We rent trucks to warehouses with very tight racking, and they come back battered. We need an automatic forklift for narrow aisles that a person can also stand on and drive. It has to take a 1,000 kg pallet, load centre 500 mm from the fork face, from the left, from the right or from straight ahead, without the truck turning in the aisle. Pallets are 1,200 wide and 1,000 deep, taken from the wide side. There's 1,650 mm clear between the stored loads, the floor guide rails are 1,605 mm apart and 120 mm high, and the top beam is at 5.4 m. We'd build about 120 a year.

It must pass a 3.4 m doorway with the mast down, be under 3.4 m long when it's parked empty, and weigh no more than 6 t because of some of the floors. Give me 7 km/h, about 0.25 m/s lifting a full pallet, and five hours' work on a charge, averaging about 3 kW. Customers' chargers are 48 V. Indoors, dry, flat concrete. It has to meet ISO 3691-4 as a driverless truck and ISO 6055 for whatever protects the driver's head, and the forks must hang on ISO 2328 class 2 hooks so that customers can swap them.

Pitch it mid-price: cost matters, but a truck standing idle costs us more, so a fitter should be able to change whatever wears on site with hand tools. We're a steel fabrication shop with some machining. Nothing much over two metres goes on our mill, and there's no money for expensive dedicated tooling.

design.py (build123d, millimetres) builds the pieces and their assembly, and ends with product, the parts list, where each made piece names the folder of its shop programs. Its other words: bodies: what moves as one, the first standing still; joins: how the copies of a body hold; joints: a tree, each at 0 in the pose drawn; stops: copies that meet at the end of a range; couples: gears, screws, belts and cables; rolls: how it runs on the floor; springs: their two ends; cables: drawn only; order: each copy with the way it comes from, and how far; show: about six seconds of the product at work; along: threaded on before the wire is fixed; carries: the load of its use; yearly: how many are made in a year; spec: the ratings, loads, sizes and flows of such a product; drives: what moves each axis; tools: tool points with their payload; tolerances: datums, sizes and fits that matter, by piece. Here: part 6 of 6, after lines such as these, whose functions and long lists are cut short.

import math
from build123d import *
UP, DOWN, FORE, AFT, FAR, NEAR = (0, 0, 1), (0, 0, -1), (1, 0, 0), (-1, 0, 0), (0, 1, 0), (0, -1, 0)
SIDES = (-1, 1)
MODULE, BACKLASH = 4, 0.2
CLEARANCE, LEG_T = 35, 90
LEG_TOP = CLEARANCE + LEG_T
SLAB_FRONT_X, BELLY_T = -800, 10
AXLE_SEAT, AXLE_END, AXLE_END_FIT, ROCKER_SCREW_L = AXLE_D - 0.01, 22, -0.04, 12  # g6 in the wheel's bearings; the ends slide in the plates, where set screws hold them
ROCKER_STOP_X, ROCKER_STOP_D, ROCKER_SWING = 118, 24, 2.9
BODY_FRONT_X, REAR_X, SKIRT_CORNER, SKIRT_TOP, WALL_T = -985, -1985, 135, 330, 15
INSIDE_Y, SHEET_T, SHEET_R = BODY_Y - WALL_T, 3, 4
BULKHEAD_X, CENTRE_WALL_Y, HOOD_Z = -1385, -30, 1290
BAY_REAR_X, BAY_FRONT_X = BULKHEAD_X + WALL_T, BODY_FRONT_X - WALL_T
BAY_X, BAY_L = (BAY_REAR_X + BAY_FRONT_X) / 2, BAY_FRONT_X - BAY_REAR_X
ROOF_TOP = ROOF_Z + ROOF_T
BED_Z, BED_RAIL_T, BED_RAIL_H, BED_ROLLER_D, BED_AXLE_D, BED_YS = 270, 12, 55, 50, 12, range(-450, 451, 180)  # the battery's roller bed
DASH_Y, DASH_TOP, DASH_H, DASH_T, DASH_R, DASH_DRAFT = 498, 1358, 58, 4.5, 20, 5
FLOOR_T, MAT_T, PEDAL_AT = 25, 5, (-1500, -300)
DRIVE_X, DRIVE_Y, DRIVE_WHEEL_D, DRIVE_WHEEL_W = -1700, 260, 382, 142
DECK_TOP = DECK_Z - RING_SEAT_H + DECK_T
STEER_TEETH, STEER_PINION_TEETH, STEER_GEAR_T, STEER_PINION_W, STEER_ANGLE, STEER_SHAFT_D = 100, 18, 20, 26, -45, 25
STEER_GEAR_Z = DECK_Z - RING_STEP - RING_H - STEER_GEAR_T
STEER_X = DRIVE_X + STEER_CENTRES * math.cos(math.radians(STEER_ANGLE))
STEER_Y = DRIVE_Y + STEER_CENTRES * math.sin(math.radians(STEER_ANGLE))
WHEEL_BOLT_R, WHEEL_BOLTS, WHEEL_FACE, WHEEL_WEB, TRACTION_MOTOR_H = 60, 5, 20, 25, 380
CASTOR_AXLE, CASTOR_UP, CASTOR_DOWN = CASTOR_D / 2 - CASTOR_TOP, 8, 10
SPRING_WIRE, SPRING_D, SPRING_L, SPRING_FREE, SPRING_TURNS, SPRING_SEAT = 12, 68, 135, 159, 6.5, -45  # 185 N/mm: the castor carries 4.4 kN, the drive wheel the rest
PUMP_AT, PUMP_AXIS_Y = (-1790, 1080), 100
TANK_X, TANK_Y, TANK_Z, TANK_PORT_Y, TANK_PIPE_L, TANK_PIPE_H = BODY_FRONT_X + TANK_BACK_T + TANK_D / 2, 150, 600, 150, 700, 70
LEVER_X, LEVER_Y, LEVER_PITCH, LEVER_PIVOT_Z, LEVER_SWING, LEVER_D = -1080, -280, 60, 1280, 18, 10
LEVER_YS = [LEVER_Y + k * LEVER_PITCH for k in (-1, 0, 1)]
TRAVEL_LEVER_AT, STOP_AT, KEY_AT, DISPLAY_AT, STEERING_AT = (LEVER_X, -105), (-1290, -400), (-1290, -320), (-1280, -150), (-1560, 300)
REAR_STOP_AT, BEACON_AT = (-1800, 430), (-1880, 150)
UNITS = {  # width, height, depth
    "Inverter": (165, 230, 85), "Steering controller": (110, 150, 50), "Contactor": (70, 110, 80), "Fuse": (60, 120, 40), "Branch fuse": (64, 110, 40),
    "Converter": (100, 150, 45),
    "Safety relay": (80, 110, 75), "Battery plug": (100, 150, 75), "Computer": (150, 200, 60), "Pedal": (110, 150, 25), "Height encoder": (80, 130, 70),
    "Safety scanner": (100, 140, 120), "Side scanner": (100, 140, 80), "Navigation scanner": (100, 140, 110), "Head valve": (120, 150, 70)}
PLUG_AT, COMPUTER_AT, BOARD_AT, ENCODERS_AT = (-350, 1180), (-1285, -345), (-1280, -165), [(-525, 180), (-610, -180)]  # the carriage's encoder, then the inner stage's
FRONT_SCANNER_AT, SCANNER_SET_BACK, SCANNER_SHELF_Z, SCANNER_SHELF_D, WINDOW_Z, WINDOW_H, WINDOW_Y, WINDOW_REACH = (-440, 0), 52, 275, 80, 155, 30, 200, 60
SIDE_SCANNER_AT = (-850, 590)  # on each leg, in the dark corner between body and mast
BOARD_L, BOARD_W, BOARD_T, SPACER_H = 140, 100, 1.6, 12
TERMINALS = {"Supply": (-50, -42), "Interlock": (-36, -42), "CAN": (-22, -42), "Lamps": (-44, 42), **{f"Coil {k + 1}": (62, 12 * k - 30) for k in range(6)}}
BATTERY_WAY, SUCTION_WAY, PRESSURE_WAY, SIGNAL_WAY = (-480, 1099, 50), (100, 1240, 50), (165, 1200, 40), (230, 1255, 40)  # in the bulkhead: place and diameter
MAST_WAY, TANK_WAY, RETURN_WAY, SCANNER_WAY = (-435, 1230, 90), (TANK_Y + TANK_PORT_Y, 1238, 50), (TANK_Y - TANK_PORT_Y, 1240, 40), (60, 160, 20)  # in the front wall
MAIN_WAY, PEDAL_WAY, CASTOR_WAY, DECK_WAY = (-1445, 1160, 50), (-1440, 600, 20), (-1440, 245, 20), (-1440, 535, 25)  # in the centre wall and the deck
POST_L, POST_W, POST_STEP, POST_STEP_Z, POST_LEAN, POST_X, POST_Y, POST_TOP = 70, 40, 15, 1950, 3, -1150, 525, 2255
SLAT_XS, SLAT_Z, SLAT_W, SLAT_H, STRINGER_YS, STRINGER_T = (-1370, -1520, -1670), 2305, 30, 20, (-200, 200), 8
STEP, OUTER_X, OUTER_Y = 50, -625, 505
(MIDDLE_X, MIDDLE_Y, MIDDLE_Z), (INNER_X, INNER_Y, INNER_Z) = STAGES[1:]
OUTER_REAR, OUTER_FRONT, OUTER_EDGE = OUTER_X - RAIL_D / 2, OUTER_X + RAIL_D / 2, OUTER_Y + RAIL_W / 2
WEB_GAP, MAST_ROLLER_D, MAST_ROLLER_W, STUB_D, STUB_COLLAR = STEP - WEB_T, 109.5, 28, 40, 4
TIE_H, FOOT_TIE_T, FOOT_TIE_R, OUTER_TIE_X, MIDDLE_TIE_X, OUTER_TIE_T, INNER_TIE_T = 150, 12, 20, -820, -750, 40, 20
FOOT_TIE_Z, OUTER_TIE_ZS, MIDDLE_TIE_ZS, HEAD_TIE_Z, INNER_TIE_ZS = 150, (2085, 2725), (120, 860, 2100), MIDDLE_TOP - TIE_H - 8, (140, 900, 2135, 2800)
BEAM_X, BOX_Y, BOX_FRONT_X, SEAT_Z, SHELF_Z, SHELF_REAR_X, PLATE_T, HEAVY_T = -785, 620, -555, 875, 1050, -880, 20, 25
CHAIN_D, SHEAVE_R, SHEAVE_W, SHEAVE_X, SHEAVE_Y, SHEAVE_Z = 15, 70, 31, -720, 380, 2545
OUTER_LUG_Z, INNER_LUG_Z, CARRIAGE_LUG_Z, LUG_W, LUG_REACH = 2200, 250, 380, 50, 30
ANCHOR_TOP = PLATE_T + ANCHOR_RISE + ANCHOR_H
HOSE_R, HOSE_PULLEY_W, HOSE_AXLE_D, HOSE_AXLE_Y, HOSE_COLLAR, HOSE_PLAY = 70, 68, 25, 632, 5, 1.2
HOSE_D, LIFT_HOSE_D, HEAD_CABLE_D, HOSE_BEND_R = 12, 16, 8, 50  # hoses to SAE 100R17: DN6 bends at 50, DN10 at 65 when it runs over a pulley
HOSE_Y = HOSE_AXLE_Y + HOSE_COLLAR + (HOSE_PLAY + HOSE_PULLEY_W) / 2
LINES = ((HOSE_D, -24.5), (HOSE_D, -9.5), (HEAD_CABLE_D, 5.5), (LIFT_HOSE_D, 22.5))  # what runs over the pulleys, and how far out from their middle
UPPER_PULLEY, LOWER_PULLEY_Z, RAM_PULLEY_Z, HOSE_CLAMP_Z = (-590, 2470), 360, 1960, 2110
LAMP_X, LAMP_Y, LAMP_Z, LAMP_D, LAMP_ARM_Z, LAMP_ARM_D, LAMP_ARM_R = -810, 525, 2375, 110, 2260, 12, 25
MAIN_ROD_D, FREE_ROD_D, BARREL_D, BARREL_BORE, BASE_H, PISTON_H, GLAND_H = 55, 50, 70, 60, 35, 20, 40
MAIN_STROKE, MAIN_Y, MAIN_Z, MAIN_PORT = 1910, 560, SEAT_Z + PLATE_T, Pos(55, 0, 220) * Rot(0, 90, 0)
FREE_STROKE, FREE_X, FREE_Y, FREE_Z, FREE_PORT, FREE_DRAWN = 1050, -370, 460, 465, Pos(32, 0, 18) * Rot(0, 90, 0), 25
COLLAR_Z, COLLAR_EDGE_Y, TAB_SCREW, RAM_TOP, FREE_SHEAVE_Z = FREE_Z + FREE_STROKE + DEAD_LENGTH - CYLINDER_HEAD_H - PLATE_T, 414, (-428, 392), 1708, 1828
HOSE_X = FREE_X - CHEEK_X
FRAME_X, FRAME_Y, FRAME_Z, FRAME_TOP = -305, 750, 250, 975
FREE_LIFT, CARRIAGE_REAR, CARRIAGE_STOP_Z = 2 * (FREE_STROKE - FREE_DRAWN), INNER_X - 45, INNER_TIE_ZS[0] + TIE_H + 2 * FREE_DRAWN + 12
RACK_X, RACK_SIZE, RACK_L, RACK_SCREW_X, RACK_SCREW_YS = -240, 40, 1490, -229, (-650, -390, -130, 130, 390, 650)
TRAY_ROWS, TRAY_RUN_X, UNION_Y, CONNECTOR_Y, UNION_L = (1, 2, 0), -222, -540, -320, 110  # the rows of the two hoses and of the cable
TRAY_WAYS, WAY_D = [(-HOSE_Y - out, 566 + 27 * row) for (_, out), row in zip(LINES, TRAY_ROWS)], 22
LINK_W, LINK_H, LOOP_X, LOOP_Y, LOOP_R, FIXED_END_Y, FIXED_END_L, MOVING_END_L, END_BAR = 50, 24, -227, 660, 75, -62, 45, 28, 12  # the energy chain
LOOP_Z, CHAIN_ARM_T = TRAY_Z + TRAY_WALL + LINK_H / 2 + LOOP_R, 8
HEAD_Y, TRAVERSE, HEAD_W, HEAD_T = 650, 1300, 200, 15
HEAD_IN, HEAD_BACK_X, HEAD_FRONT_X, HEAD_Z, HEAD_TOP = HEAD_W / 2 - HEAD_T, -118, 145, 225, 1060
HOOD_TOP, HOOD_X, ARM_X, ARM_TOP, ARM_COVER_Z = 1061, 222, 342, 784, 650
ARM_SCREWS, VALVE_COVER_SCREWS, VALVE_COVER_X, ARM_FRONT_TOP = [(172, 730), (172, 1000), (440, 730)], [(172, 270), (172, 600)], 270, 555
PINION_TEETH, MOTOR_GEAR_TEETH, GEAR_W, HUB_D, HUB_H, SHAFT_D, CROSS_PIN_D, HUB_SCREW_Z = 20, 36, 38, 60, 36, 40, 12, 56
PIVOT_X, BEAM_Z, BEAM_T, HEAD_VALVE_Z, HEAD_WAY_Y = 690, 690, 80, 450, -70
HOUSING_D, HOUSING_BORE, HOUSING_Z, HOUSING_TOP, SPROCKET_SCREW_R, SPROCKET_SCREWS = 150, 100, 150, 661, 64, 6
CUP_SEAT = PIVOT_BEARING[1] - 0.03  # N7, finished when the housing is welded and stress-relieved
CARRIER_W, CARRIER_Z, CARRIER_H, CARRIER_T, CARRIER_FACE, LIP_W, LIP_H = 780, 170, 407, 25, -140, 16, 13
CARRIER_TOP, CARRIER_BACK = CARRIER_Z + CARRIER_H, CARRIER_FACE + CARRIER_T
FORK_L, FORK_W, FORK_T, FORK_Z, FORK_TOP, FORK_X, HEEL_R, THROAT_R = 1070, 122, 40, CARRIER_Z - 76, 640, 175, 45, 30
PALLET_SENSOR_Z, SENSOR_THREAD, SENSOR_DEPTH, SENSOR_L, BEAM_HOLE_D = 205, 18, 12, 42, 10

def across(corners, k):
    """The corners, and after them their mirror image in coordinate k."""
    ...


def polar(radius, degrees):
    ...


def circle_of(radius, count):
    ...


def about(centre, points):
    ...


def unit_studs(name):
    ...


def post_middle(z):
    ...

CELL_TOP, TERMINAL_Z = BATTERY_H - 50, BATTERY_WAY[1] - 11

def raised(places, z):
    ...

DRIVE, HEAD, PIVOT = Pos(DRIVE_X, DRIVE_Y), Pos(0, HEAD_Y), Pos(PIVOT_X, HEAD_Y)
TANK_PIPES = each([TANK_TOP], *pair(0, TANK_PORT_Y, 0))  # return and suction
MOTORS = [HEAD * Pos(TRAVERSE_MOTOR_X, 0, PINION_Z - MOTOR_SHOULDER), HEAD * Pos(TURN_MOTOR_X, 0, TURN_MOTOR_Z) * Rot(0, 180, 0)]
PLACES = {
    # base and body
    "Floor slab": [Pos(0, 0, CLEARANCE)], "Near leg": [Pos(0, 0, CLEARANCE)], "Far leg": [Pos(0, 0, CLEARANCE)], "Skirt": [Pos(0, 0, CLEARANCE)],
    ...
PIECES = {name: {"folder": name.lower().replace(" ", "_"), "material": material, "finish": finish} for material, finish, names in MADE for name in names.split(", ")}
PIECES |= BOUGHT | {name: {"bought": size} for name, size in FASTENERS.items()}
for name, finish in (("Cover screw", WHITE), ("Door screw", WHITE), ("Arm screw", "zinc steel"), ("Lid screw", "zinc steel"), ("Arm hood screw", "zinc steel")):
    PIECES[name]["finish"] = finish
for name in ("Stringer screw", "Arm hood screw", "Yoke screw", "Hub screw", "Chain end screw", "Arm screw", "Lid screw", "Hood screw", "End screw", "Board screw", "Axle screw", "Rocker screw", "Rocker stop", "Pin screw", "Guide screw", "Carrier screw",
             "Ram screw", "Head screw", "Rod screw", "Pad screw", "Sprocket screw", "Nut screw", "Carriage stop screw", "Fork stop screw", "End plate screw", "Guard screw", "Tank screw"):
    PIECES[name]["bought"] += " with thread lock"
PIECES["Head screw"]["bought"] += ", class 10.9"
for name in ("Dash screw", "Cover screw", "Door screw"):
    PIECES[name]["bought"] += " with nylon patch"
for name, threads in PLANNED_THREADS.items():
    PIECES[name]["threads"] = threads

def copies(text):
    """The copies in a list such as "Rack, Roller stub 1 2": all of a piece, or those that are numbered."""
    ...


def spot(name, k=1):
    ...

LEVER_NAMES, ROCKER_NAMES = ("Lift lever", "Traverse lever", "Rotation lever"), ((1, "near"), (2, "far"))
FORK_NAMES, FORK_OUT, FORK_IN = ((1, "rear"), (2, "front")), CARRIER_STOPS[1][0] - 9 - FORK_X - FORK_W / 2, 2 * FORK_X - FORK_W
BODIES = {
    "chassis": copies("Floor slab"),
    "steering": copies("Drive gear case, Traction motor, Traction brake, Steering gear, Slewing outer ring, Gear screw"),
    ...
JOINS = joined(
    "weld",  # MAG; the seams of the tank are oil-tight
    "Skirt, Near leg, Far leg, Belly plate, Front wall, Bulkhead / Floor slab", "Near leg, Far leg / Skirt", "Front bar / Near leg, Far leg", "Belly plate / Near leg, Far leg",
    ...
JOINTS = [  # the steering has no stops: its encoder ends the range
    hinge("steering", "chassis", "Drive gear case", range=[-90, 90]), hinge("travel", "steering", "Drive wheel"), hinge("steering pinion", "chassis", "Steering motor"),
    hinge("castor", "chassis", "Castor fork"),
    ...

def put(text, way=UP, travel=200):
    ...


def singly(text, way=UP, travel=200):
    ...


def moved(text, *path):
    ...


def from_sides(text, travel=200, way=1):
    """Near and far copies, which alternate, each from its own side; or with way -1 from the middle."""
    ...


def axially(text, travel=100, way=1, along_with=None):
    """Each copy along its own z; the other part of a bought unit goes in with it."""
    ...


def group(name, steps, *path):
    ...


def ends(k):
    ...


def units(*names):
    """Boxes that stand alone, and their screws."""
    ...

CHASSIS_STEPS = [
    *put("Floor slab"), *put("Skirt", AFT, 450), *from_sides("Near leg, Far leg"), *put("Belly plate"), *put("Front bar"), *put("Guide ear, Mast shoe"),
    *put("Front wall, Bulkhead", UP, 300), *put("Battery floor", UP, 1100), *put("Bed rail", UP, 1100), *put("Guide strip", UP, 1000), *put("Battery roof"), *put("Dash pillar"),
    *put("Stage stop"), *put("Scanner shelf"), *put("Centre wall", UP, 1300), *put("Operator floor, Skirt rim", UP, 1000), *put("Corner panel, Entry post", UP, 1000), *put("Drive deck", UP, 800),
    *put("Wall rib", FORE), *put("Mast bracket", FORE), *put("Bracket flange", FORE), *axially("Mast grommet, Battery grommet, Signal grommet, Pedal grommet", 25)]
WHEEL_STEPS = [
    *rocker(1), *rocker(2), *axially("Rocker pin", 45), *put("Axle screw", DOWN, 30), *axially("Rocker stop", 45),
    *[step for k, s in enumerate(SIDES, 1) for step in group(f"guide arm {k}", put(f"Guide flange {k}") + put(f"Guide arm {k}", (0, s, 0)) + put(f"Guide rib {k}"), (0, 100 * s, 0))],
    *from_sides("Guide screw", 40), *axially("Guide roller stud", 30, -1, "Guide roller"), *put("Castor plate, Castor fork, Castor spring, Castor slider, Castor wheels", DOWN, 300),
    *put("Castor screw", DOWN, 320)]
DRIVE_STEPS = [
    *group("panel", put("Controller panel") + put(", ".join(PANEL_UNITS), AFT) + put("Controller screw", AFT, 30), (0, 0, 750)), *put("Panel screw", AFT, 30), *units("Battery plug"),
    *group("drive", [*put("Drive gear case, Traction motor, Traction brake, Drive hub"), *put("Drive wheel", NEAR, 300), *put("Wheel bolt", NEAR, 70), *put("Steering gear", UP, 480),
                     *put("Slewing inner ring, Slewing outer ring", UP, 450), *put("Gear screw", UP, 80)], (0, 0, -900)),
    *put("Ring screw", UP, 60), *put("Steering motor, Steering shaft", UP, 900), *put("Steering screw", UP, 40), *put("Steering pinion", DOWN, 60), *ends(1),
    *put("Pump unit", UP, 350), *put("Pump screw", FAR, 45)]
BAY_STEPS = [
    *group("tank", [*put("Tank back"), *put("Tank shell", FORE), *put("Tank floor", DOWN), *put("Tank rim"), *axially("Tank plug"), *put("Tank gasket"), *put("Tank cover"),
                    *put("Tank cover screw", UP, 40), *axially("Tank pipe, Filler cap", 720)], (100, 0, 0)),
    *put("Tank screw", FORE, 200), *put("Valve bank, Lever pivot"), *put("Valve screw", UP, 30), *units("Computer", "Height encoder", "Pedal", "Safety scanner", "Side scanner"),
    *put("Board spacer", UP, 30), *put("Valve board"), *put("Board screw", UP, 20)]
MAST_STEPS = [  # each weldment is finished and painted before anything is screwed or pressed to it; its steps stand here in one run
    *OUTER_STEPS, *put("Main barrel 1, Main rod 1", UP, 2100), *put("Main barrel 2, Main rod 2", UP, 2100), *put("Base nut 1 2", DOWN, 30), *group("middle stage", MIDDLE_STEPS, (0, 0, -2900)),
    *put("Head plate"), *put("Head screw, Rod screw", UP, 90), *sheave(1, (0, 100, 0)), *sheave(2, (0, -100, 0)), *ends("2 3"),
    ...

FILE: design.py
HEAD_STEPS = [
    *put("Arm back"), *put("Bearing plate, Roller boss, Chain arm", AFT), *put("Arm deck 1", DOWN), *put("Arm deck 2"), *from_sides("Arm side"), *put("Motor plate 1", FORE, 400), *put("Motor plate 2", UP, 400),
    *put("Arm beam", FORE), *put("Arm front", FORE), *put("Rotation stop", DOWN), *put("Moving chain end", UP, 60), *put("Chain end screw", DOWN, 100),
    *put("Pinion shaft", UP, 800), *axially("Shaft inner ring", 160, along_with="Shaft outer ring"), *axially("Floating inner ring", 160, along_with="Floating outer ring"),
    *put("Pinion key", FORE, 20), *axially("Rack pinion", 140), *axially("Hub screw", 80), *ends("9 10"),
    *axially("Head roller stud", 45, along_with="Head roller"), *axially("Roller nut", 18),
    *moved("Orbital motor 1, Orbital shaft 1", (0, 0, -80), (40, 0, 0), (0, 0, -700)), *axially("Motor screw 1 2", 45), *moved("Motor gear", (0, 0, 40), (50, 0, 0), (0, 0, 200)), *ends(11),
    *put("Orbital motor 2, Orbital shaft 2", UP, 450), *axially("Motor screw 3 4", 45),
    *moved("Motor sprocket", (0, 0, -42), (200, 0, 0)), *ends(12), *units("Head valve"), *put("King pin", UP, 700),
    *put("King ring", DOWN, 600),
    *group("pivot", [*put("Pivot housing"), *put("Carrier pad, Stop wing", NEAR), *put("Top cone, Top cup"), *put("Pivot sprocket"), *put("Sprocket screw, Sprocket pin", UP, 45)], (0, 0, -600)),
    *put("Pivot cone, Pivot cup", DOWN, 90), *[step for k in (1, 2) for step in group(f"stop {k}", put(f"Stop screw {k}") + put(f"Stop nut {k}", FAR, 90), (0, -100, 0))],
    *put("Pivot nut", DOWN, 60), *axially("Nut screw", 20),
    {"put": ["Rotation chain-1"], "in_place": "wound"},  # laid round the sprockets and closed by its tensioner
    *put("Hood spacer", UP, 20), *group("arm cover", put("Arm cover") + put("Arm hood"), (700, 0, 0)), *put("Arm hood screw", UP, 20), *put("Valve cover", FORE, 140), *from_sides("Arm screw", 20), *put("Arm lid"), *put("Lid screw", UP, 20)]
FORK_STEPS = [
    *group("carrier", put("Fork carrier") + axially("Pallet sensor", 30), (0, -200, 0)), *put("Carrier screw", NEAR, 60), *singly("Fork", FORE, CARRIER_W),
    *axially("Fork latch", 45, along_with="Latch pin"), *put("Fork stop screw", NEAR, 40)]
GUARD_STEPS = [
    *put("Guard foot"), *put("Guard post"), *from_sides("Guard rail"), *put("Guard brow, Guard bar, Guard slat"), *put("Scanner plate"), *put("Guard stringer", DOWN), *put("Stringer screw", DOWN, 30)]
COVER_STEPS = [
    *[step for k in range(len(BED_YS), 0, -1) for step in moved(f"Bed roller {k}, Bed axle {k}", (0, 0, 50), (0, -1100, 0))], *moved("Battery stop 2", (0, 0, 55), (0, 100, 0)),
    *put("Battery", NEAR, 1100), *moved("Battery stop 1", (0, 0, 55), (0, -100, 0)), *put("Floor mat"), *put("Hip pad", NEAR),
    *group("hood", put("Hood") + put("Steering sensor, Steering wheel", UP, 50) + put("Stop button 2, Warning beacon", UP, 50) + put("Panel nut 5 6 7", DOWN, 50),
           (0, 0, 60), (-700, 0, 0)), *put("Hood screw", UP, 20),
    *group("dash", put("Dash") + put("Travel switch, Travel lever", UP, 50) + put("Stop button 1, Key switch, Display, Lever gate", UP, 50) + put("Panel nut 1 2 3 4", DOWN, 50), (0, 0, 150)),
    *put("Dash washer", UP, 20), *put("Dash screw", UP, 20),
    *[step for k in (3, 2, 1) for step in group(f"lever {k}", put(LEVER_NAMES[k - 1]) + put(f"Lever nut {k}", DOWN, 25), (0, 0, 40))], *axially("Lever knob", 30), *put("Rear door", AFT), *put("Door screw", AFT, 20),
    *from_sides("Roof seal", 20), *group("near cover", put("Side cover") + put("Near cap", FAR), (0, -200, 0)), *group("far cover", put("Vented cover") + put("Far cap", NEAR), (0, 200, 0)), *from_sides("Cover screw", 20)]
ORDER = [
    *CHASSIS_STEPS, *WHEEL_STEPS, *DRIVE_STEPS, *BAY_STEPS, *group("mast", MAST_STEPS, (0, 0, 100), (200, 0, 0), (0, 0, 1400)), *from_sides("Mast pin", 110), *put("Pin screw", UP, 80),
    *put("Bracket bolt", AFT, 400), *group("head", HEAD_STEPS, (0, 260, 0)),
    *moved("Rack", (-12, 0, 0), (0, -RACK_L - 50, 0)), *singly("Rack screw 1 2 3 4 5 6", UP, 70), *singly("Rack screw 7 8 9 10 11 12", DOWN, 70),
    *axially("Rack pin", 64),
    *[step for k, s in enumerate(SIDES, 1) for step in group(f"end plate {k}", put(f"End plate {k}") + axially(f"End buffer {k}", 30), (0, 60 * s, 0))], *from_sides("End plate screw", 50),
    *FORK_STEPS, *group("guard", GUARD_STEPS, (0, 0, 300)), *put("Guard screw", UP, 300), *units("Navigation scanner"), *COVER_STEPS]


def cable(d, finish, *way):
    """A cable through these corners, each rounded; a body's name stands before the corners that it carries, and a fourth number is a radius."""
    body, corners, through = "chassis", [], []
    for item in way:
        if isinstance(item, str):
            body = item
        else:
            x, y, z, *radius = item
            corners.append((body, Vector(x, y, z), radius[0] if radius else max(3.1 * d, HOSE_BEND_R * (finish == HOSE))))
    runs = [(b[1] - a[1]).normalized() for a, b in zip(corners, corners[1:])]
    for (body, point, radius), before, after in zip(corners, runs[:1] + runs, runs + runs[-1:]):
        tangent = radius * math.tan(math.radians(before.get_angle(after) / 2))
        for at, heading in ((point - before * tangent, before), (point + after * tangent, after)):
            if not through or (at - Vector(through[-1][1])).length > 0.5:
                through.append([body, [round(v, 2) for v in at], [round(v, 4) for v in heading]])
    return {"d": d, "finish": finish, "through": through}


def stud(name, k, copy=1):
    return (PLACES[name][copy - 1] * unit_studs(name)[k]).position


def socket(name, copy=1):
    _, height, depth = UNITS[name]
    return (PLACES[name][copy - 1] * Pos(0, 34 - height / 2, depth)).position


def off(point, x):
    """From a terminal on the controller panel straight out to that x."""
    return [point, (x, point.Y, point.Z)]


def onto(point, z):
    """From that height straight onto a terminal."""
    x, y, _ = point
    return [(x, y, z), point]


def bridge(d, finish, start, end, x):
    return cable(d, finish, *off(start, x), *off(end, x)[::-1])


def wrap(x, y, z, way=1):
    """Over a hose pulley from its rear to its front, or with way -1 under it."""
    return [(x - HOSE_R, y, z - way * HOSE_R * 2), (x - HOSE_R, y, z + way * HOSE_R, HOSE_R), (x + HOSE_R, y, z + way * HOSE_R, HOSE_R), (x + HOSE_R, y, z - way * HOSE_R * 2)]


def main_chain(s):
    y, top = s * SHEAVE_Y, SHEAVE_Z + SHEAVE_R
    return cable(CHAIN_D, CHAIN, (SHEAVE_X - SHEAVE_R, y, OUTER_LUG_Z + ANCHOR_TOP), "middle stage", (SHEAVE_X - SHEAVE_R, y, top, SHEAVE_R), (SHEAVE_X + SHEAVE_R, y, top, SHEAVE_R),
                 "inner stage", (SHEAVE_X + SHEAVE_R, y, INNER_LUG_Z + ANCHOR_TOP))


def free_chain(s, ram):
    outer, inner, top = s * (FREE_Y + SHEAVE_R), s * (FREE_Y - SHEAVE_R), FREE_SHEAVE_Z + SHEAVE_R
    return cable(CHAIN_D, CHAIN, "inner stage", (FREE_X, outer, COLLAR_Z + ANCHOR_TOP), ram, (FREE_X, outer, top, SHEAVE_R), (FREE_X, inner, top, SHEAVE_R),
                 "carriage", (FREE_X, inner, CARRIAGE_LUG_Z + ANCHOR_TOP))


def mast_way(column, row):
    """A place in the front wall's opening, and just outside it."""
    return BODY_FRONT_X + 45, MAST_WAY[0] + 10 - 20 * column, MAST_WAY[1] - 30 + 20 * row


def from_valves(column, row):
    x, y, z = mast_way(column, row)
    return [(LEVER_X + 20 - 25 * column, LEVER_Y - 95, z), (LEVER_X + 20 - 25 * column, y, z), (x, y, z)]


def groove(k):
    return -HOSE_Y - LINES[k][1]


def up_the_mast(k, z):
    """Up behind the near fixed rail, through the clamp, and over the middle stage's pulley."""
    x, y = OUTER_REAR - 40, 2 - OUTER_Y - LINES[k][1]
    return [(x - 70, y, z), (x, y, z), (x, y, HOSE_CLAMP_Z - 260 - 8 * k), (UPPER_PULLEY[0] - HOSE_R, groove(k), HOSE_CLAMP_Z - 70 - 8 * k),
            (UPPER_PULLEY[0] - HOSE_R, groove(k), HOSE_CLAMP_Z + 30), "middle stage", *wrap(UPPER_PULLEY[0], groove(k), UPPER_PULLEY[1])]


def to_free_cylinder(k):
    port = (PLACES["Burst valve"][2] * Pos(0, 0, 100)).position
    return ["inner stage", (port.X - 110, groove(k), port.Z + 300), (port.X - 110, groove(k), port.Z), (port.X, groove(k), port.Z), port]


def cross_pipe():
    """Steel pipe from the near free-lift cylinder to the far one, under the carriage."""
    near, far, x, z = (PLACES["Burst valve"][2] * Pos(0, 0, 25)).position, (PLACES["Burst valve"][3] * Pos(0, 0, 100)).position, FRAME_X - 15, INNER_Z - 5
    return cable(HOSE_D, "blackened steel", "inner stage", (near.X + 12, near.Y, near.Z), (x, near.Y, near.Z), (x, near.Y, z), (x, -near.Y, z), (x, -near.Y, 300),
                 (far.X, far.Y + 45, 420), (far.X, far.Y + 45, far.Z), far)


def to_main_cylinder(s):
    port = (PLACES["Burst valve"][s > 0] * Pos(0, 0, 100)).position
    return [(port.X - 90, port.Y, port.Z), port]


def rolling_loop(x):
    """The energy chain's way from its fixed to its moving end. Its bend rolls at half the head's speed, and is drawn as going with the head."""
    return ["carriage", (x, FIXED_END_Y + FIXED_END_L / 2, LOOP_Z - LOOP_R), (x, FIXED_END_Y + FIXED_END_L, LOOP_Z - LOOP_R),
            "head", (x, LOOP_Y + LOOP_R, LOOP_Z - LOOP_R, LOOP_R), (x, LOOP_Y + LOOP_R, LOOP_Z + LOOP_R, LOOP_R), (x, LOOP_Y, LOOP_Z + LOOP_R)]


def to_head(k):
    """Round the inner stage's and the ram's pulley, along the tray, through the energy chain, and onto the head's valve block."""
    (y, z), x, head = TRAY_WAYS[k], LOOP_X + 13 * (k - 1), HEAD_Y + HEAD_WAY_Y
    z_out, z_in = LOOP_Z + LOOP_R + (-7, 5, 16)[k], ARM_FRONT_TOP + 20 + 22 * k
    return ["inner stage", *wrap(HOSE_X, y, LOWER_PULLEY_Z, -1)[:-1], (HOSE_X + HOSE_R, y, LOWER_PULLEY_Z + 20), "near ram", *wrap(HOSE_X, y, RAM_PULLEY_Z),
            "carriage", (HOSE_X + HOSE_R, y, z), (TRAY_RUN_X, y, z), (TRAY_RUN_X, CONNECTOR_Y + UNION_L * 0.7, z), (x, FIXED_END_Y - FIXED_END_L - 10, LOOP_Z - LOOP_R),
            *rolling_loop(x), (x, LOOP_Y - MOVING_END_L + 5, LOOP_Z + LOOP_R), (x, head, z_out), (HEAD_BACK_X + 50, head, z_out),
            (HEAD_FRONT_X - 80, head, z_in), *onto((HEAD_FRONT_X + 20 + 20 * k, head + 22, HEAD_VALVE_TOP), z_in)]


def to_motor(k, x, port):
    """From the head's valve block back over its plate, and up to an orbital motor."""
    y, z = HEAD_Y - 12 + 17 * k, ARM_FRONT_TOP + 22
    return cable(HOSE_D, HOSE, "head", *onto((HEAD_FRONT_X + 45, y, HEAD_VALVE_TOP), z)[::-1], (x, y, z), (x, port.Y, port.Z), port)


def to_dash(k, end):
    """From the drive bay through the bulkhead, along over the oil hoses, and onto a terminal."""
    (y, z), x, top = about(SIGNAL_WAY, circle_of(10, 8))[k], BAY_REAR_X + 22, SIGNAL_WAY[1] + 10 + 4 * k
    return [(BULKHEAD_X - 60, y, z), (x, y, z), (x, y - 60, top), (x, BOARD_AT[1] - 10, top), *onto(end, top)]


def from_relay(k, z):
    """From the safety relay down through the drive deck to that height."""
    return [*off(socket("Safety relay"), -1486), (-1486, 190, 565), *onto((*about(DECK_WAY, circle_of(6, 6))[k], z), 565)]


def to_rear_scanner(k, *way):
    return cable(5, SIGNAL, *from_relay(k, CASTOR_WAY[1]), *way, *[(PLACES["Safety scanner"][k] * Pos(0, SIDES[k] * reach, 25)).position for reach in (85, 52)])


def to_front(k, *way):
    """From the safety relay under the battery, and down onto the floor slab behind the mast."""
    y, z = about(SCANNER_WAY, circle_of(3.8, 4))[k]
    return cable(5, SIGNAL, *from_relay(k + 2, z), (DECK_WAY[0], y, z), (BODY_FRONT_X + 40, y, z), (BODY_FRONT_X + 100, y, SLAB_TOP), *way)


def to_side_scanner(k, s):
    x, y = SIDE_SCANNER_AT[0], s * (SIDE_SCANNER_AT[1] - UNITS["Side scanner"][0] / 2 + 2)
    return to_front(k, (x, SCANNER_WAY[0] + 60 * s, SLAB_TOP), (x, y - 80 * s, SLAB_TOP), (x, y - 30 * s, LEG_TOP + 22), (x, y, LEG_TOP + 22))


def onto_belly(y, place, half):
    """Off the floor slab, and on to the rear of a box on the belly plate."""
    x, end = place
    return [(SLAB_FRONT_X + 20, y, SLAB_TOP), (SLAB_FRONT_X + 60, y, 70), (x - half - 50, end, 70), (x - half + 2, end, 70)]


def to_pallet_sensor():
    """Up beside the pivot housing and round to its back, then in a slack span to the head's valve block."""
    z, r, x, top = CARRIER_TOP + 13, HOUSING_D / 2 + 10, VALVE_COVER_X - 20 - PIVOT_X, ARM_COVER_Z + 4
    turning = [(8.5, CARRIER_BACK + 22, PALLET_SENSOR_Z), (62, CARRIER_BACK + 22, PALLET_SENSOR_Z), (62, CARRIER_BACK + 22, z), (r, -35, z), (r, 35, z), (35, r, z), (-10, r, z)]
    fixed = [(-250, 0, z), (x + 60, 0, top), (x, 0, top), (x, 0, HEAD_VALVE_Z), (HEAD_FRONT_X + UNITS["Head valve"][2] - PIVOT_X, 0, HEAD_VALVE_Z)]
    return cable(4, BLACK_CORE, "rotation", *[(PIVOT * Pos(p)).position for p in turning], "head", *[(PIVOT * Pos(p)).position for p in fixed])


def from_battery(s):
    y, z = BATTERY_WAY[0], BATTERY_WAY[1] + 11 * s
    over = [(BAY_X + 50, y, TERMINAL_Z), (BAY_X - 30, y, z)] * (s > 0)  # the front terminal's lead passes over the rear one
    return [(BAY_X + 84 * s - 15, y, TERMINAL_Z), *over, (PLUG_X, y, z), (PLUG_X, PLUG_AT[0] - PLUG_SIDE, z + 49)]


def from_plug(s, end):
    z = MAIN_WAY[1] + 12 * s
    return [(PLUG_X, PLUG_AT[0] + PLUG_SIDE, z), (PLUG_X, end.Y, z), (PLUG_X - 120, end.Y, z), *off(end, PLUG_X - 120)[::-1]]


def terminal(name):
    x, y = TERMINALS[name]
    return BOARD_AT[0] + x, BOARD_AT[1] + y, ROOF_TOP + SPACER_H + BOARD_T + 10


def to_coil(k):
    """Coils 0 to 2 are the lower ones."""
    x, y, z = LEVER_X - 100, LEVER_YS[k % 3], ROOF_TOP + (35, 80)[k // 3]
    top = ROOF_TOP + 45 + 5 * k
    return cable(4, BLACK_CORE, *onto(terminal(f"Coil {k + 1}"), top)[::-1], (x - 16 - 5 * (k // 3), y + 35, top), (x - 16 - 5 * (k // 3), y, z), (x, y, z))


def under_dash(place):
    return (*place, DASH_TOP - 40)


CHAIN, HOSE, RED_CORE, BLACK_CORE, PHASE, SIGNAL = "blackened steel", "black rubber", "red plastic", "black plastic", "orange plastic", "grey plastic"
HEAD_VALVE_TOP = HEAD_VALVE_Z + UNITS["Head valve"][1] / 2 - 18
PLUG_X, PLUG_SIDE = MAIN_WAY[0], UNITS["Battery plug"][0] / 2 - 2
PUMP_X, PUMP_Z, MOTOR_TOP = PUMP_AT[0] + 230, PUMP_AT[1], STEER_GEAR_Z + TRACTION_MOTOR_H
COMPUTER_X, POST_INSIDE, SLAB_TOP = COMPUTER_AT[0] + UNITS["Computer"][0] / 2 - 2, POST_Y - POST_W / 2 - 3, LEG_TOP + 8
RETURN_END, SUCTION_END = (at.position for at in raised(TANK_PIPES, TANK_PIPE_H))
TRACTION, PUMPING = 1, 2  # the inverters; their studs are plus, minus, U, V, W

# 48 V from the battery, 391 A when it drives and lifts at once: 120 mm2 through a 640 A plug in the operator's place, a 425 A fuse and a 600 A contactor, then 70 mm2 to
#   the traction inverter (6.5 kW motor, 170 A, 450 A peak) and the pump inverter (7.5 kW, 200 A), each with its own 250 A fuse and precharge. Each takes its motor's
#   encoder; the traction inverter also lifts the spring brake. Neither pole is tied to the chassis (EN 1175).
# Ahead of the contactor, a 50 A branch fuse and 6 mm2 feed the steering controller (600 W), so that the truck steers while it stops, and a 15 A one the converter.
# 24 V, 16 A, from the converter, which the key switches on: computer, safety relay, scanners, display, beacon, and the valve board, whose coils are fed through a contact of the safety relay.
# The safety relay reads both stop buttons, the pedal, the key, the traction motor's safety encoder, the steering angle, the carriage's height, and five safety scanners:
#   one ahead, two astern and one on each flank, 150 to 175 above the floor. Turned to automatic, the key bridges the pedal and arms the scanners.
#   The relay chooses their fields by speed and steering angle; their warning fields go on to the computer, which slows the truck.
#   The forks travel 300 up. Below that the relay holds the truck to 0.3 m/s and takes the front field that leaves out the forks and the pallet (ISO 3691-4).
#   The pedal and the scanners open both channels of the traction inverter's safe stop at once, and the relay watches the speed fall. At standstill, or as soon as the
#   truck slows too little, it takes the torque off and opens its contact in the brake's lead; if the truck still moves, it drops the contactor.
#   They also take the torque off the pump and cut the coils' supply, so that the valves shut and the load stays up. The front scanner alone stops only the travel.
#   A stop button drops the contactor, and with it the drives, the pump and the brake's release, at once.
# The computer reads the key, the four levers, both height encoders, the lift pressures (load and slack chain), the safety relay and the navigation scanner, and
#   works the beacon. By CAN it runs the inverters, the steering, the display, the valve board (six coils of 1 A, each current-controlled, and the lamps) and the head
#   (its valve block, two encoders and the pallet sensor). With a load on the forks, it bars their rotation above 2 m.
# Oil at 160 bar: tank, DN25 to the pump, DN12 to the valve bank, DN16 back. The bank's three sections feed by DN10 the free-lift and the main cylinders, and by two DN6
#   the head's valve block, whose two sections run the orbital motors, singly or together. The pump makes 39 L/min: 275 mm/s at the forks.
#   The main lift takes 105 bar with the rated load, and 147 at the pump when the load is reached out at the top and the side pads drag.
# The four lift chains are leaf chains LH1044 of 66.7 kN; the rated load puts 11 kN on each main chain. They and the energy chain are drawn round
CABLES = [
    *[main_chain(s) for s in SIDES], free_chain(-1, "near ram"), free_chain(1, "far ram"), *[cable(LINK_H, BLACK_CORE, *rolling_loop(LOOP_X + s * (LINK_W - LINK_H) / 2)) for s in SIDES],
    *[cable(1, "steel", (*at, CLEARANCE + BELLY_T + UNITS["Height encoder"][2]), body, (end * Pos(0, 0, 8)).position)  # the height encoders' wires
      for at, body, end in zip(ENCODERS_AT, ("carriage", "inner stage"), PLACES["Wire end"])],
    # oil
    cable(34, HOSE, *onto(SUCTION_END, SUCTION_WAY[1])[::-1], (BAY_FRONT_X - 65, TANK_WAY[0], SUCTION_WAY[1]), (BAY_REAR_X + 65, *SUCTION_WAY[:2]),
          *onto((PUMP_X, PUMP_AXIS_Y, PUMP_Z + 50), SUCTION_WAY[1])),
    cable(20, HOSE, (PUMP_X, PUMP_AXIS_Y + 50, PUMP_Z), (PUMP_X, PUMP_AXIS_Y + 115, PUMP_Z, 60), (PUMP_X, PUMP_AXIS_Y + 115, PRESSURE_WAY[1], 60), (BULKHEAD_X - 55, *PRESSURE_WAY[:2]),
          (LEVER_X - 30, *PRESSURE_WAY[:2]), (LEVER_X - 30, LEVER_Y + 95, PRESSURE_WAY[1])),
    cable(24, HOSE, (LEVER_X, LEVER_Y + 95, RETURN_WAY[1]), (LEVER_X, *RETURN_WAY[:2]), *onto(RETURN_END, RETURN_WAY[1])),
    cable(LIFT_HOSE_D, HOSE, *from_valves(1, 0), *to_main_cylinder(-1)),
    cable(LIFT_HOSE_D, HOSE, *from_valves(0, 0), (SHELF_REAR_X + 10, *mast_way(0, 0)[1:]), *to_main_cylinder(1)),
    cable(LIFT_HOSE_D, HOSE, *from_valves(1, 3), *up_the_mast(3, 1260), *to_free_cylinder(3)), cross_pipe(),
    *[cable(HOSE_D, HOSE, *from_valves(k, 2), *up_the_mast(k, 1240), *to_head(k)) for k in (0, 1)],
    *[to_motor(k, x, (MOTORS[k // 2] * Pos(54, (-1) ** (k + 1) * 12, -58)).position) for k, x in enumerate((55, 55, 78, 78))],
    # 48 V
    cable(19, RED_CORE, *from_battery(-1)), cable(19, BLACK_CORE, *from_battery(1)), cable(19, RED_CORE, *from_plug(-1, stud("Fuse", 0))),
    cable(19, BLACK_CORE, *from_plug(1, stud("Inverter", 1, PUMPING))), bridge(19, RED_CORE, stud("Fuse", 1), stud("Contactor", 1), -1538),
    bridge(15, RED_CORE, stud("Contactor", 0), stud("Inverter", 0, PUMPING), -1545), bridge(15, RED_CORE, stud("Contactor", 0), stud("Inverter", 0, TRACTION), -1528),
    bridge(15, BLACK_CORE, stud("Inverter", 1, PUMPING), stud("Inverter", 1, TRACTION), -1560),
    bridge(6, RED_CORE, stud("Fuse", 1), stud("Branch fuse", 0), -1500), bridge(6, RED_CORE, stud("Branch fuse", 1), stud("Steering controller", 0), -1480),
    bridge(6, BLACK_CORE, stud("Inverter", 1, TRACTION), stud("Steering controller", 1), -1502),
    bridge(5, RED_CORE, stud("Fuse", 1), stud("Branch fuse", 2), -1490), bridge(5, RED_CORE, stud("Branch fuse", 3), stud("Converter", 0), -1466),
    bridge(5, BLACK_CORE, stud("Steering controller", 1), stud("Converter", 1), -1478),
    *[cable(12, PHASE, *off(stud("Inverter", 3 + k, TRACTION), -1575), (-1575, stud("Inverter", 3 + k).Y, 945 + 15 * k), "steering",
            *onto((*about((DRIVE_X, DRIVE_Y), [polar(92, -25 * k)])[0], MOTOR_TOP + 20), 945 + 15 * k)) for k in (-1, 0, 1)],
    *[cable(12, PHASE, *off(stud("Inverter", 3 + k, PUMPING), -1680 + 30 * k), (-1680 + 30 * k, PUMP_AXIS_Y + 87, stud("Inverter", 3, PUMPING).Z)) for k in (-1, 0, 1)],
    *[cable(6, PHASE, *off(stud("Steering controller", 3 + k), STEER_X + 20 * k), (STEER_X + 20 * k, STEER_Y + 47 - 4 * abs(k), stud("Steering controller", 3).Z)) for k in (-1, 0, 1)],
    # brake, encoders and CAN in the drive bay
    cable(5, SIGNAL, *off(socket("Inverter", TRACTION), -1640), (-1640, 435, 960), "steering", *onto((DRIVE_X, DRIVE_Y + 30, MOTOR_TOP + 60), 960)),
    cable(5, SIGNAL, *off(socket("Inverter", TRACTION), -1660), (-1660, 435, 940), "steering", *onto((DRIVE_X, DRIVE_Y + 92, MOTOR_TOP), 940)),
    cable(5, SIGNAL, *off(socket("Inverter", PUMPING), -1500), (-1500, 450, 990), (-1850, 400, PUMP_Z), (-1850, PUMP_AXIS_Y + 95, PUMP_Z)),
    cable(5, SIGNAL, *off(socket("Steering controller"), -1470), (-1470, 190, 860), *onto((STEER_X, STEER_Y, DECK_TOP + 290), 860)),
    cable(5, SIGNAL, *onto((*STEERING_AT, HOOD_Z + SHEET_T - 40), 1150)[::-1], *off(socket("Steering controller"), -1550)[::-1]),
    bridge(5, SIGNAL, socket("Inverter", PUMPING), socket("Inverter", TRACTION), -1497), bridge(5, SIGNAL, socket("Inverter", TRACTION), socket("Steering controller"), -1497),
    # 24 V and the stop circuit
    *[cable(5, finish, *off(stud("Converter", 2 + k), -1458), *to_dash(k, stud("Computer", k))) for k, finish in enumerate((RED_CORE, BLACK_CORE))],
    *[bridge(4, finish, stud("Converter", 2 + k), stud("Safety relay", k), -1484 - 12 * k) for k, finish in enumerate((RED_CORE, BLACK_CORE))],
    bridge(5, SIGNAL, socket("Safety relay"), socket("Contactor"), -1492),
    cable(5, SIGNAL, *off(socket("Inverter", PUMPING), -1497), (-1497, 340, 1080), *to_dash(2, stud("Computer", 2))),
    cable(5, SIGNAL, *off(socket("Safety relay"), -1486), (-1486, 235, 1150), *to_dash(3, under_dash(STOP_AT))),
    cable(5, SIGNAL, *off(socket("Safety relay"), -1486), (-1486, 245, 1150), *to_dash(4, terminal("Interlock"))),
    cable(5, SIGNAL, *off(socket("Converter"), -1470), (-1470, 240, 1120), *to_dash(5, under_dash(KEY_AT))),
    cable(5, SIGNAL, *onto((*BEACON_AT, HOOD_Z + SHEET_T - 40), 1228)[::-1], (-1700, SIGNAL_WAY[0], 1228), *to_dash(6, stud("Computer", 5))),
    cable(5, SIGNAL, *off(socket("Safety relay"), -1500), (-1500, 260, 1210), *onto((*REAR_STOP_AT, HOOD_Z + SHEET_T - 40), 1210)),
    cable(5, SIGNAL, *off(socket("Safety relay"), -1495), (-1450, 175, 780), (PEDAL_WAY[0], 175, PEDAL_WAY[1]), (PEDAL_WAY[0], -60, PEDAL_WAY[1]), (BULKHEAD_X - 15, -60, 560),
          (BULKHEAD_X - 15, -100, SKIRT_TOP + 16), (BULKHEAD_X - 15, PEDAL_AT[1], SKIRT_TOP + 16), (PEDAL_AT[0] + UNITS["Pedal"][0] / 2 - 2, PEDAL_AT[1], SKIRT_TOP + 16)),
    to_rear_scanner(0, (CASTOR_WAY[0], -DECK_WAY[1], CASTOR_WAY[1]), (-1760, -DECK_WAY[1], CASTOR_WAY[1])), to_rear_scanner(1, (-1760, DECK_WAY[1], CASTOR_WAY[1])),
    to_side_scanner(0, 1), to_side_scanner(2, -1), to_front(3, *onto_belly(SCANNER_WAY[0] - 10, FRONT_SCANNER_AT, UNITS["Safety scanner"][0] / 2)),
    to_front(1, *onto_belly(SCANNER_WAY[0] + 10, ENCODERS_AT[0], UNITS["Height encoder"][0] / 2)),
    # the protective stop: from the safety relay to both inverters, the steering, the brake, the safety encoder and the computer
    *[bridge(5, SIGNAL, socket("Safety relay"), socket("Inverter", k), x) for k, x in ((TRACTION, -1518), (PUMPING, -1510))],
    bridge(5, SIGNAL, socket("Safety relay"), socket("Steering controller"), -1510),
    *[cable(5, SIGNAL, *off(socket("Safety relay"), DRIVE_X + x), "steering", *onto((DRIVE_X + x, DRIVE_Y + y, MOTOR_TOP + rise), socket("Safety relay").Z))
      for x, y, rise in ((45, 0, 60), (0, 10, 0))],
    cable(5, SIGNAL, *off(socket("Safety relay"), -1486), (-1486, 225, 1150), *to_dash(7, stud("Computer", 4))),
    # under the dash
    cable(5, SIGNAL, *onto(under_dash(STOP_AT), 1296)[::-1], *onto(under_dash(KEY_AT), 1296)),
    *[cable(5, SIGNAL, *onto(stud("Computer", 3 + k), 1280 + 6 * k)[::-1], *via, *onto(under_dash(place), 1280 + 6 * k))
      for k, (place, *via) in enumerate(((KEY_AT,), (DISPLAY_AT,), (TRAVEL_LEVER_AT, (LEVER_X - 110, TRAVEL_LEVER_AT[1], 1292))))],
    cable(5, SIGNAL, (LEVER_X - 45, LEVER_Y - 88, 1268), (LEVER_X - 120, LEVER_Y - 88, 1268), *onto(socket("Computer"), 1268)),
    cable(5, SIGNAL, *onto(stud("Computer", 2), 1240)[::-1], *onto(terminal("CAN"), 1240)), *[to_coil(k) for k in range(6)],
    cable(5, BLACK_CORE, *onto(stud("Computer", 0), 1246)[::-1], *onto(terminal("Supply"), 1246)),
    cable(5, BLACK_CORE, (PLACES["Navigation scanner"][0] * Pos(48, 30, 20)).position, (SLAT_XS[0] + 40, POST_INSIDE, SLAT_Z + 38), (SLAT_XS[0] + 80, POST_INSIDE, POST_TOP - 15),
          *[(post_middle(z), POST_INSIDE, z) for z in (POST_TOP - 80, 1280)], (BAY_REAR_X + 8, POST_INSIDE, 1280), (BAY_REAR_X + 8, COMPUTER_AT[1], 1280), *onto(socket("Computer"), 1245)),
    # to the mast
    cable(HEAD_CABLE_D, BLACK_CORE, (COMPUTER_X, -415, 1200), (COMPUTER_X + 60, -415, 1200), (COMPUTER_X + 110, *mast_way(0, 1)[1:]), mast_way(0, 1), *up_the_mast(2, 1220), *to_head(2)),

    cable(5, BLACK_CORE, "head", *onto((HEAD_FRONT_X + 15, HEAD_Y - 25, HEAD_VALVE_TOP), 575)[::-1], *onto((MOTORS[0] * Pos(0, 0, -235)).position, 575)),
    cable(5, BLACK_CORE, "head", *onto((HEAD_FRONT_X + 15, HEAD_Y + 55, HEAD_VALVE_TOP), 600)[::-1], (115, HEAD_Y + 55, 600), (115, HEAD_Y + 55, 985), *onto((MOTORS[1] * Pos(0, 0, -235)).position, 985)),
    to_pallet_sensor(),
    cable(5, BLACK_CORE, (COMPUTER_X, -405, 1190), (COMPUTER_X + 60, -410, 1222), (BODY_FRONT_X + 22, -410, 1222), (BODY_FRONT_X + 12, -410, SLAB_TOP), (SLAB_FRONT_X + 20, ENCODERS_AT[1][1], SLAB_TOP),
          (SLAB_FRONT_X + 60, ENCODERS_AT[1][1], 70), (ENCODERS_AT[1][0] - UNITS["Height encoder"][0] / 2 + 2, ENCODERS_AT[1][1], 70)),
    cable(5, BLACK_CORE, *[(x + reach, y, 80) for (x, y), reaches in zip(ENCODERS_AT, ((-38, -60), (60, 38))) for reach in reaches]),
    cable(5, BLACK_CORE, *onto(terminal("Lamps"), 1272)[::-1], (LEVER_X - 112, -436, 1272), (LEVER_X - 60, -436, 1222), mast_way(1, 1), (OUTER_REAR - 66, -OUTER_Y, 1320),
          (LAMP_X + 20, 45 - OUTER_Y, 2000), (LAMP_X + 20, 45 - OUTER_Y, LAMP_ARM_Z + 40), (LAMP_X, 45 - OUTER_Y, LAMP_Z), (LAMP_X, 28 - LAMP_Y, LAMP_Z)),
    cable(5, BLACK_CORE, *across([(LAMP_X - 20, 28 - LAMP_Y, LAMP_Z), (LAMP_X - 20, 70 - LAMP_Y, LAMP_Z), (LAMP_X - 20, 90 - LAMP_Y, OUTER_TIE_ZS[0] + TIE_H + 4)], 1))]

MAIN_FORCE, FREE_FORCE = (round(math.pi / 4 * d ** 2 * 16, -2) for d in (MAIN_ROD_D, FREE_ROD_D))  # one plunger at 160 bar
product = {
    "name": "Three-way narrow-aisle automatic forklift, 1 t", "yearly": 120, "pieces": PIECES, "bodies": BODIES, "joins": JOINS, "joints": JOINTS,
    "stops": [{"joint": "main lift", "at": 0, "between": copies("Main rod 1, Main barrel 1")}, {"joint": "main lift", "at": MAIN_STROKE, "between": copies("Main rod 1, Main barrel 1")},
              {"joint": "free lift", "at": -2 * FREE_DRAWN, "between": copies("Carriage stop screw 1, Carriage stop 1")},
              {"joint": "free lift", "at": FREE_LIFT, "between": copies("Carriage side 1, Top plate")},
              {"joint": "traverse", "at": 0, "between": copies("Roller boss 4, End buffer 2")}, {"joint": "traverse", "at": -TRAVERSE, "between": copies("Roller boss 3, End buffer 1")},
              *[{"joint": "rotation", "at": at, "between": copies(f"Stop screw {k}, Rotation stop")} for k, at in ((1, 0), (2, 180))],
              *[{"joint": "castor slider", "at": at, "between": copies("Castor slider, Castor fork")} for at in (-CASTOR_DOWN, CASTOR_UP)],
              *[{"joint": f"{name} rocker", "at": s * ROCKER_SWING, "between": copies(f"Rocker plate {k}, Rocker stop {k}")} for k, name in ROCKER_NAMES for s in SIDES],
              *[{"joint": f"{name} fork", "at": FORK_OUT, "between": copies(f"Fork {k}, Fork stop screw {k}")} for k, name in FORK_NAMES]],
    "springs": [{"copy": "Castor spring-1", "from": ["castor", list(raised(PLACES["Castor spring"], SPRING_L)[0].position)], "to": ["castor slider", spot("Castor spring")]}],
    "couples": [  # each is written from the axis back to its motor or ram, against the flow of force
        {"follows": "steering pinion", "drive": "steering", "ratio": -STEER_TEETH / STEER_PINION_TEETH, "between": copies("Steering pinion, Steering gear")},
        {"follows": "inner lift", "drive": "main lift", "ratio": 1, "cable": True},
        *[{"follows": ram, "drive": "free lift", "ratio": 0.5, "cable": True} for ram in ("near ram", "far ram")],
        {"follows": "pinion shaft", "drive": "traverse", "ratio": math.degrees(2 / (MODULE * PINION_TEETH)), "between": copies("Rack pinion 2, Rack 2")},
        {"follows": "traverse motor", "drive": "pinion shaft", "ratio": -PINION_TEETH / MOTOR_GEAR_TEETH, "between": copies("Motor gear, Rack pinion 2")},
        {"follows": "rotation motor", "drive": "rotation", "between": copies("Motor sprocket, Pivot sprocket"), "belt": "Rotation chain-1"}],
    "drives": [  # each lift has two cylinders, of which one is named; the brake of a hydraulic drive is its load-holding valve
        {"joint": "travel", "by": copies("Traction motor, Drive hub"), "rated": 530, "peak": 1500, "speed": 667, "brake": True},
        {"joint": "steering", "by": copies("Steering motor, Steering shaft"), "rated": 450, "peak": 900, "speed": 45},
        {"joint": "main lift", "by": copies("Main barrel 1, Main rod 1"), "rated": 2 * MAIN_FORCE, "peak": 2 * MAIN_FORCE, "speed": 138, "brake": True},
        {"joint": "free lift", "by": copies("Free barrel 1, Free rod 1"), "rated": FREE_FORCE, "peak": FREE_FORCE, "speed": 275, "brake": True},
        {"joint": "traverse", "by": copies("Orbital motor 1, Orbital shaft 1"), "rated": 5000, "peak": 7500, "speed": 150, "brake": True},
        {"joint": "rotation", "by": copies("Orbital motor 2, Orbital shaft 2"), "rated": 1050, "peak": 1250, "speed": 15, "brake": True}],
    "tools": [{"on": "Fork-1", "at": [PIVOT_X - FORK_X + FORK_W / 2, HEAD_Y + CARRIER_FACE - FORK_T - 500, FORK_Z + FORK_T], "payload_kg": 1000}],  # both forks share it
    "rolls": {"along": FORE, "wheels": [["travel", "Drive wheel-1"], ["castor wheels", "Castor wheels-1"], *[[f"load wheel {k}", f"Load wheel-{k}"] for k in range(1, 5)]], "driven_by": "travel"},
    "cables": CABLES, "order": ORDER,
    "show": [
        {"move": {"travel": 240, "free lift": 900, "lift lever": -12}, "seconds": 1.2}, {"move": {"free lift": FREE_LIFT}, "seconds": 0.8}, {"move": {"main lift": 1000}, "seconds": 1},
        {"move": {"traverse": -1200, "lift lever": 0}, "seconds": 1}, {"move": {"main lift": 1060}, "seconds": 0.3}, {"move": {"traverse": 0}, "seconds": 0.9},
        {"move": {"main lift": 0, "free lift": 300}, "seconds": 0.8}, {"move": {"rotation": 90, "traverse": -650}, "seconds": 0.6},
        {"move": {"rotation": 180, "traverse": -1300}, "seconds": 0.6},
        {"move": {"steering": 60, "hand wheel": 240}, "seconds": 0.6}],
    "tolerances": {
        "Roller stub": {"features": [{"at": [(STUB_D + 0.01) / 2, 0, STUB_COLLAR + 12], "size": [-0.008, 0.008]}]},  # k6
        "Load axle": {"features": [{"at": [AXLE_SEAT / 2, 0, 0], "size": [-0.01, 0.003]}]},  # g6
        "Pivot housing": {"features": [{"at": [CUP_SEAT / 2, 0, s * ((HOUSING_TOP - HOUSING_Z) / 2 - 15)], "size": [-0.015, 0.02]} for s in SIDES]}},  # N7
    "carries": [{"on": copies("Fork"), "newtons": 9810}],
    "spec": {"grams": 5100000, "volts": 48, "watts": 3000, "run_hours": 5,
             "loads": [{"in": "Main barrel-1", "bar": 160}, {"in": "Free barrel-1", "bar": 160}, {"joint": "rotation lever", "newtons": 200}],
             # the way through the tank, at the return's pressure; hoses and bought units carry the rest
             "flows": [{"of": "oil", "bar": 0.5, "in": list(RETURN_END - (0, 0, 5)), "out": list(SUCTION_END - (0, 0, 5)), "bore": 20}]},
}
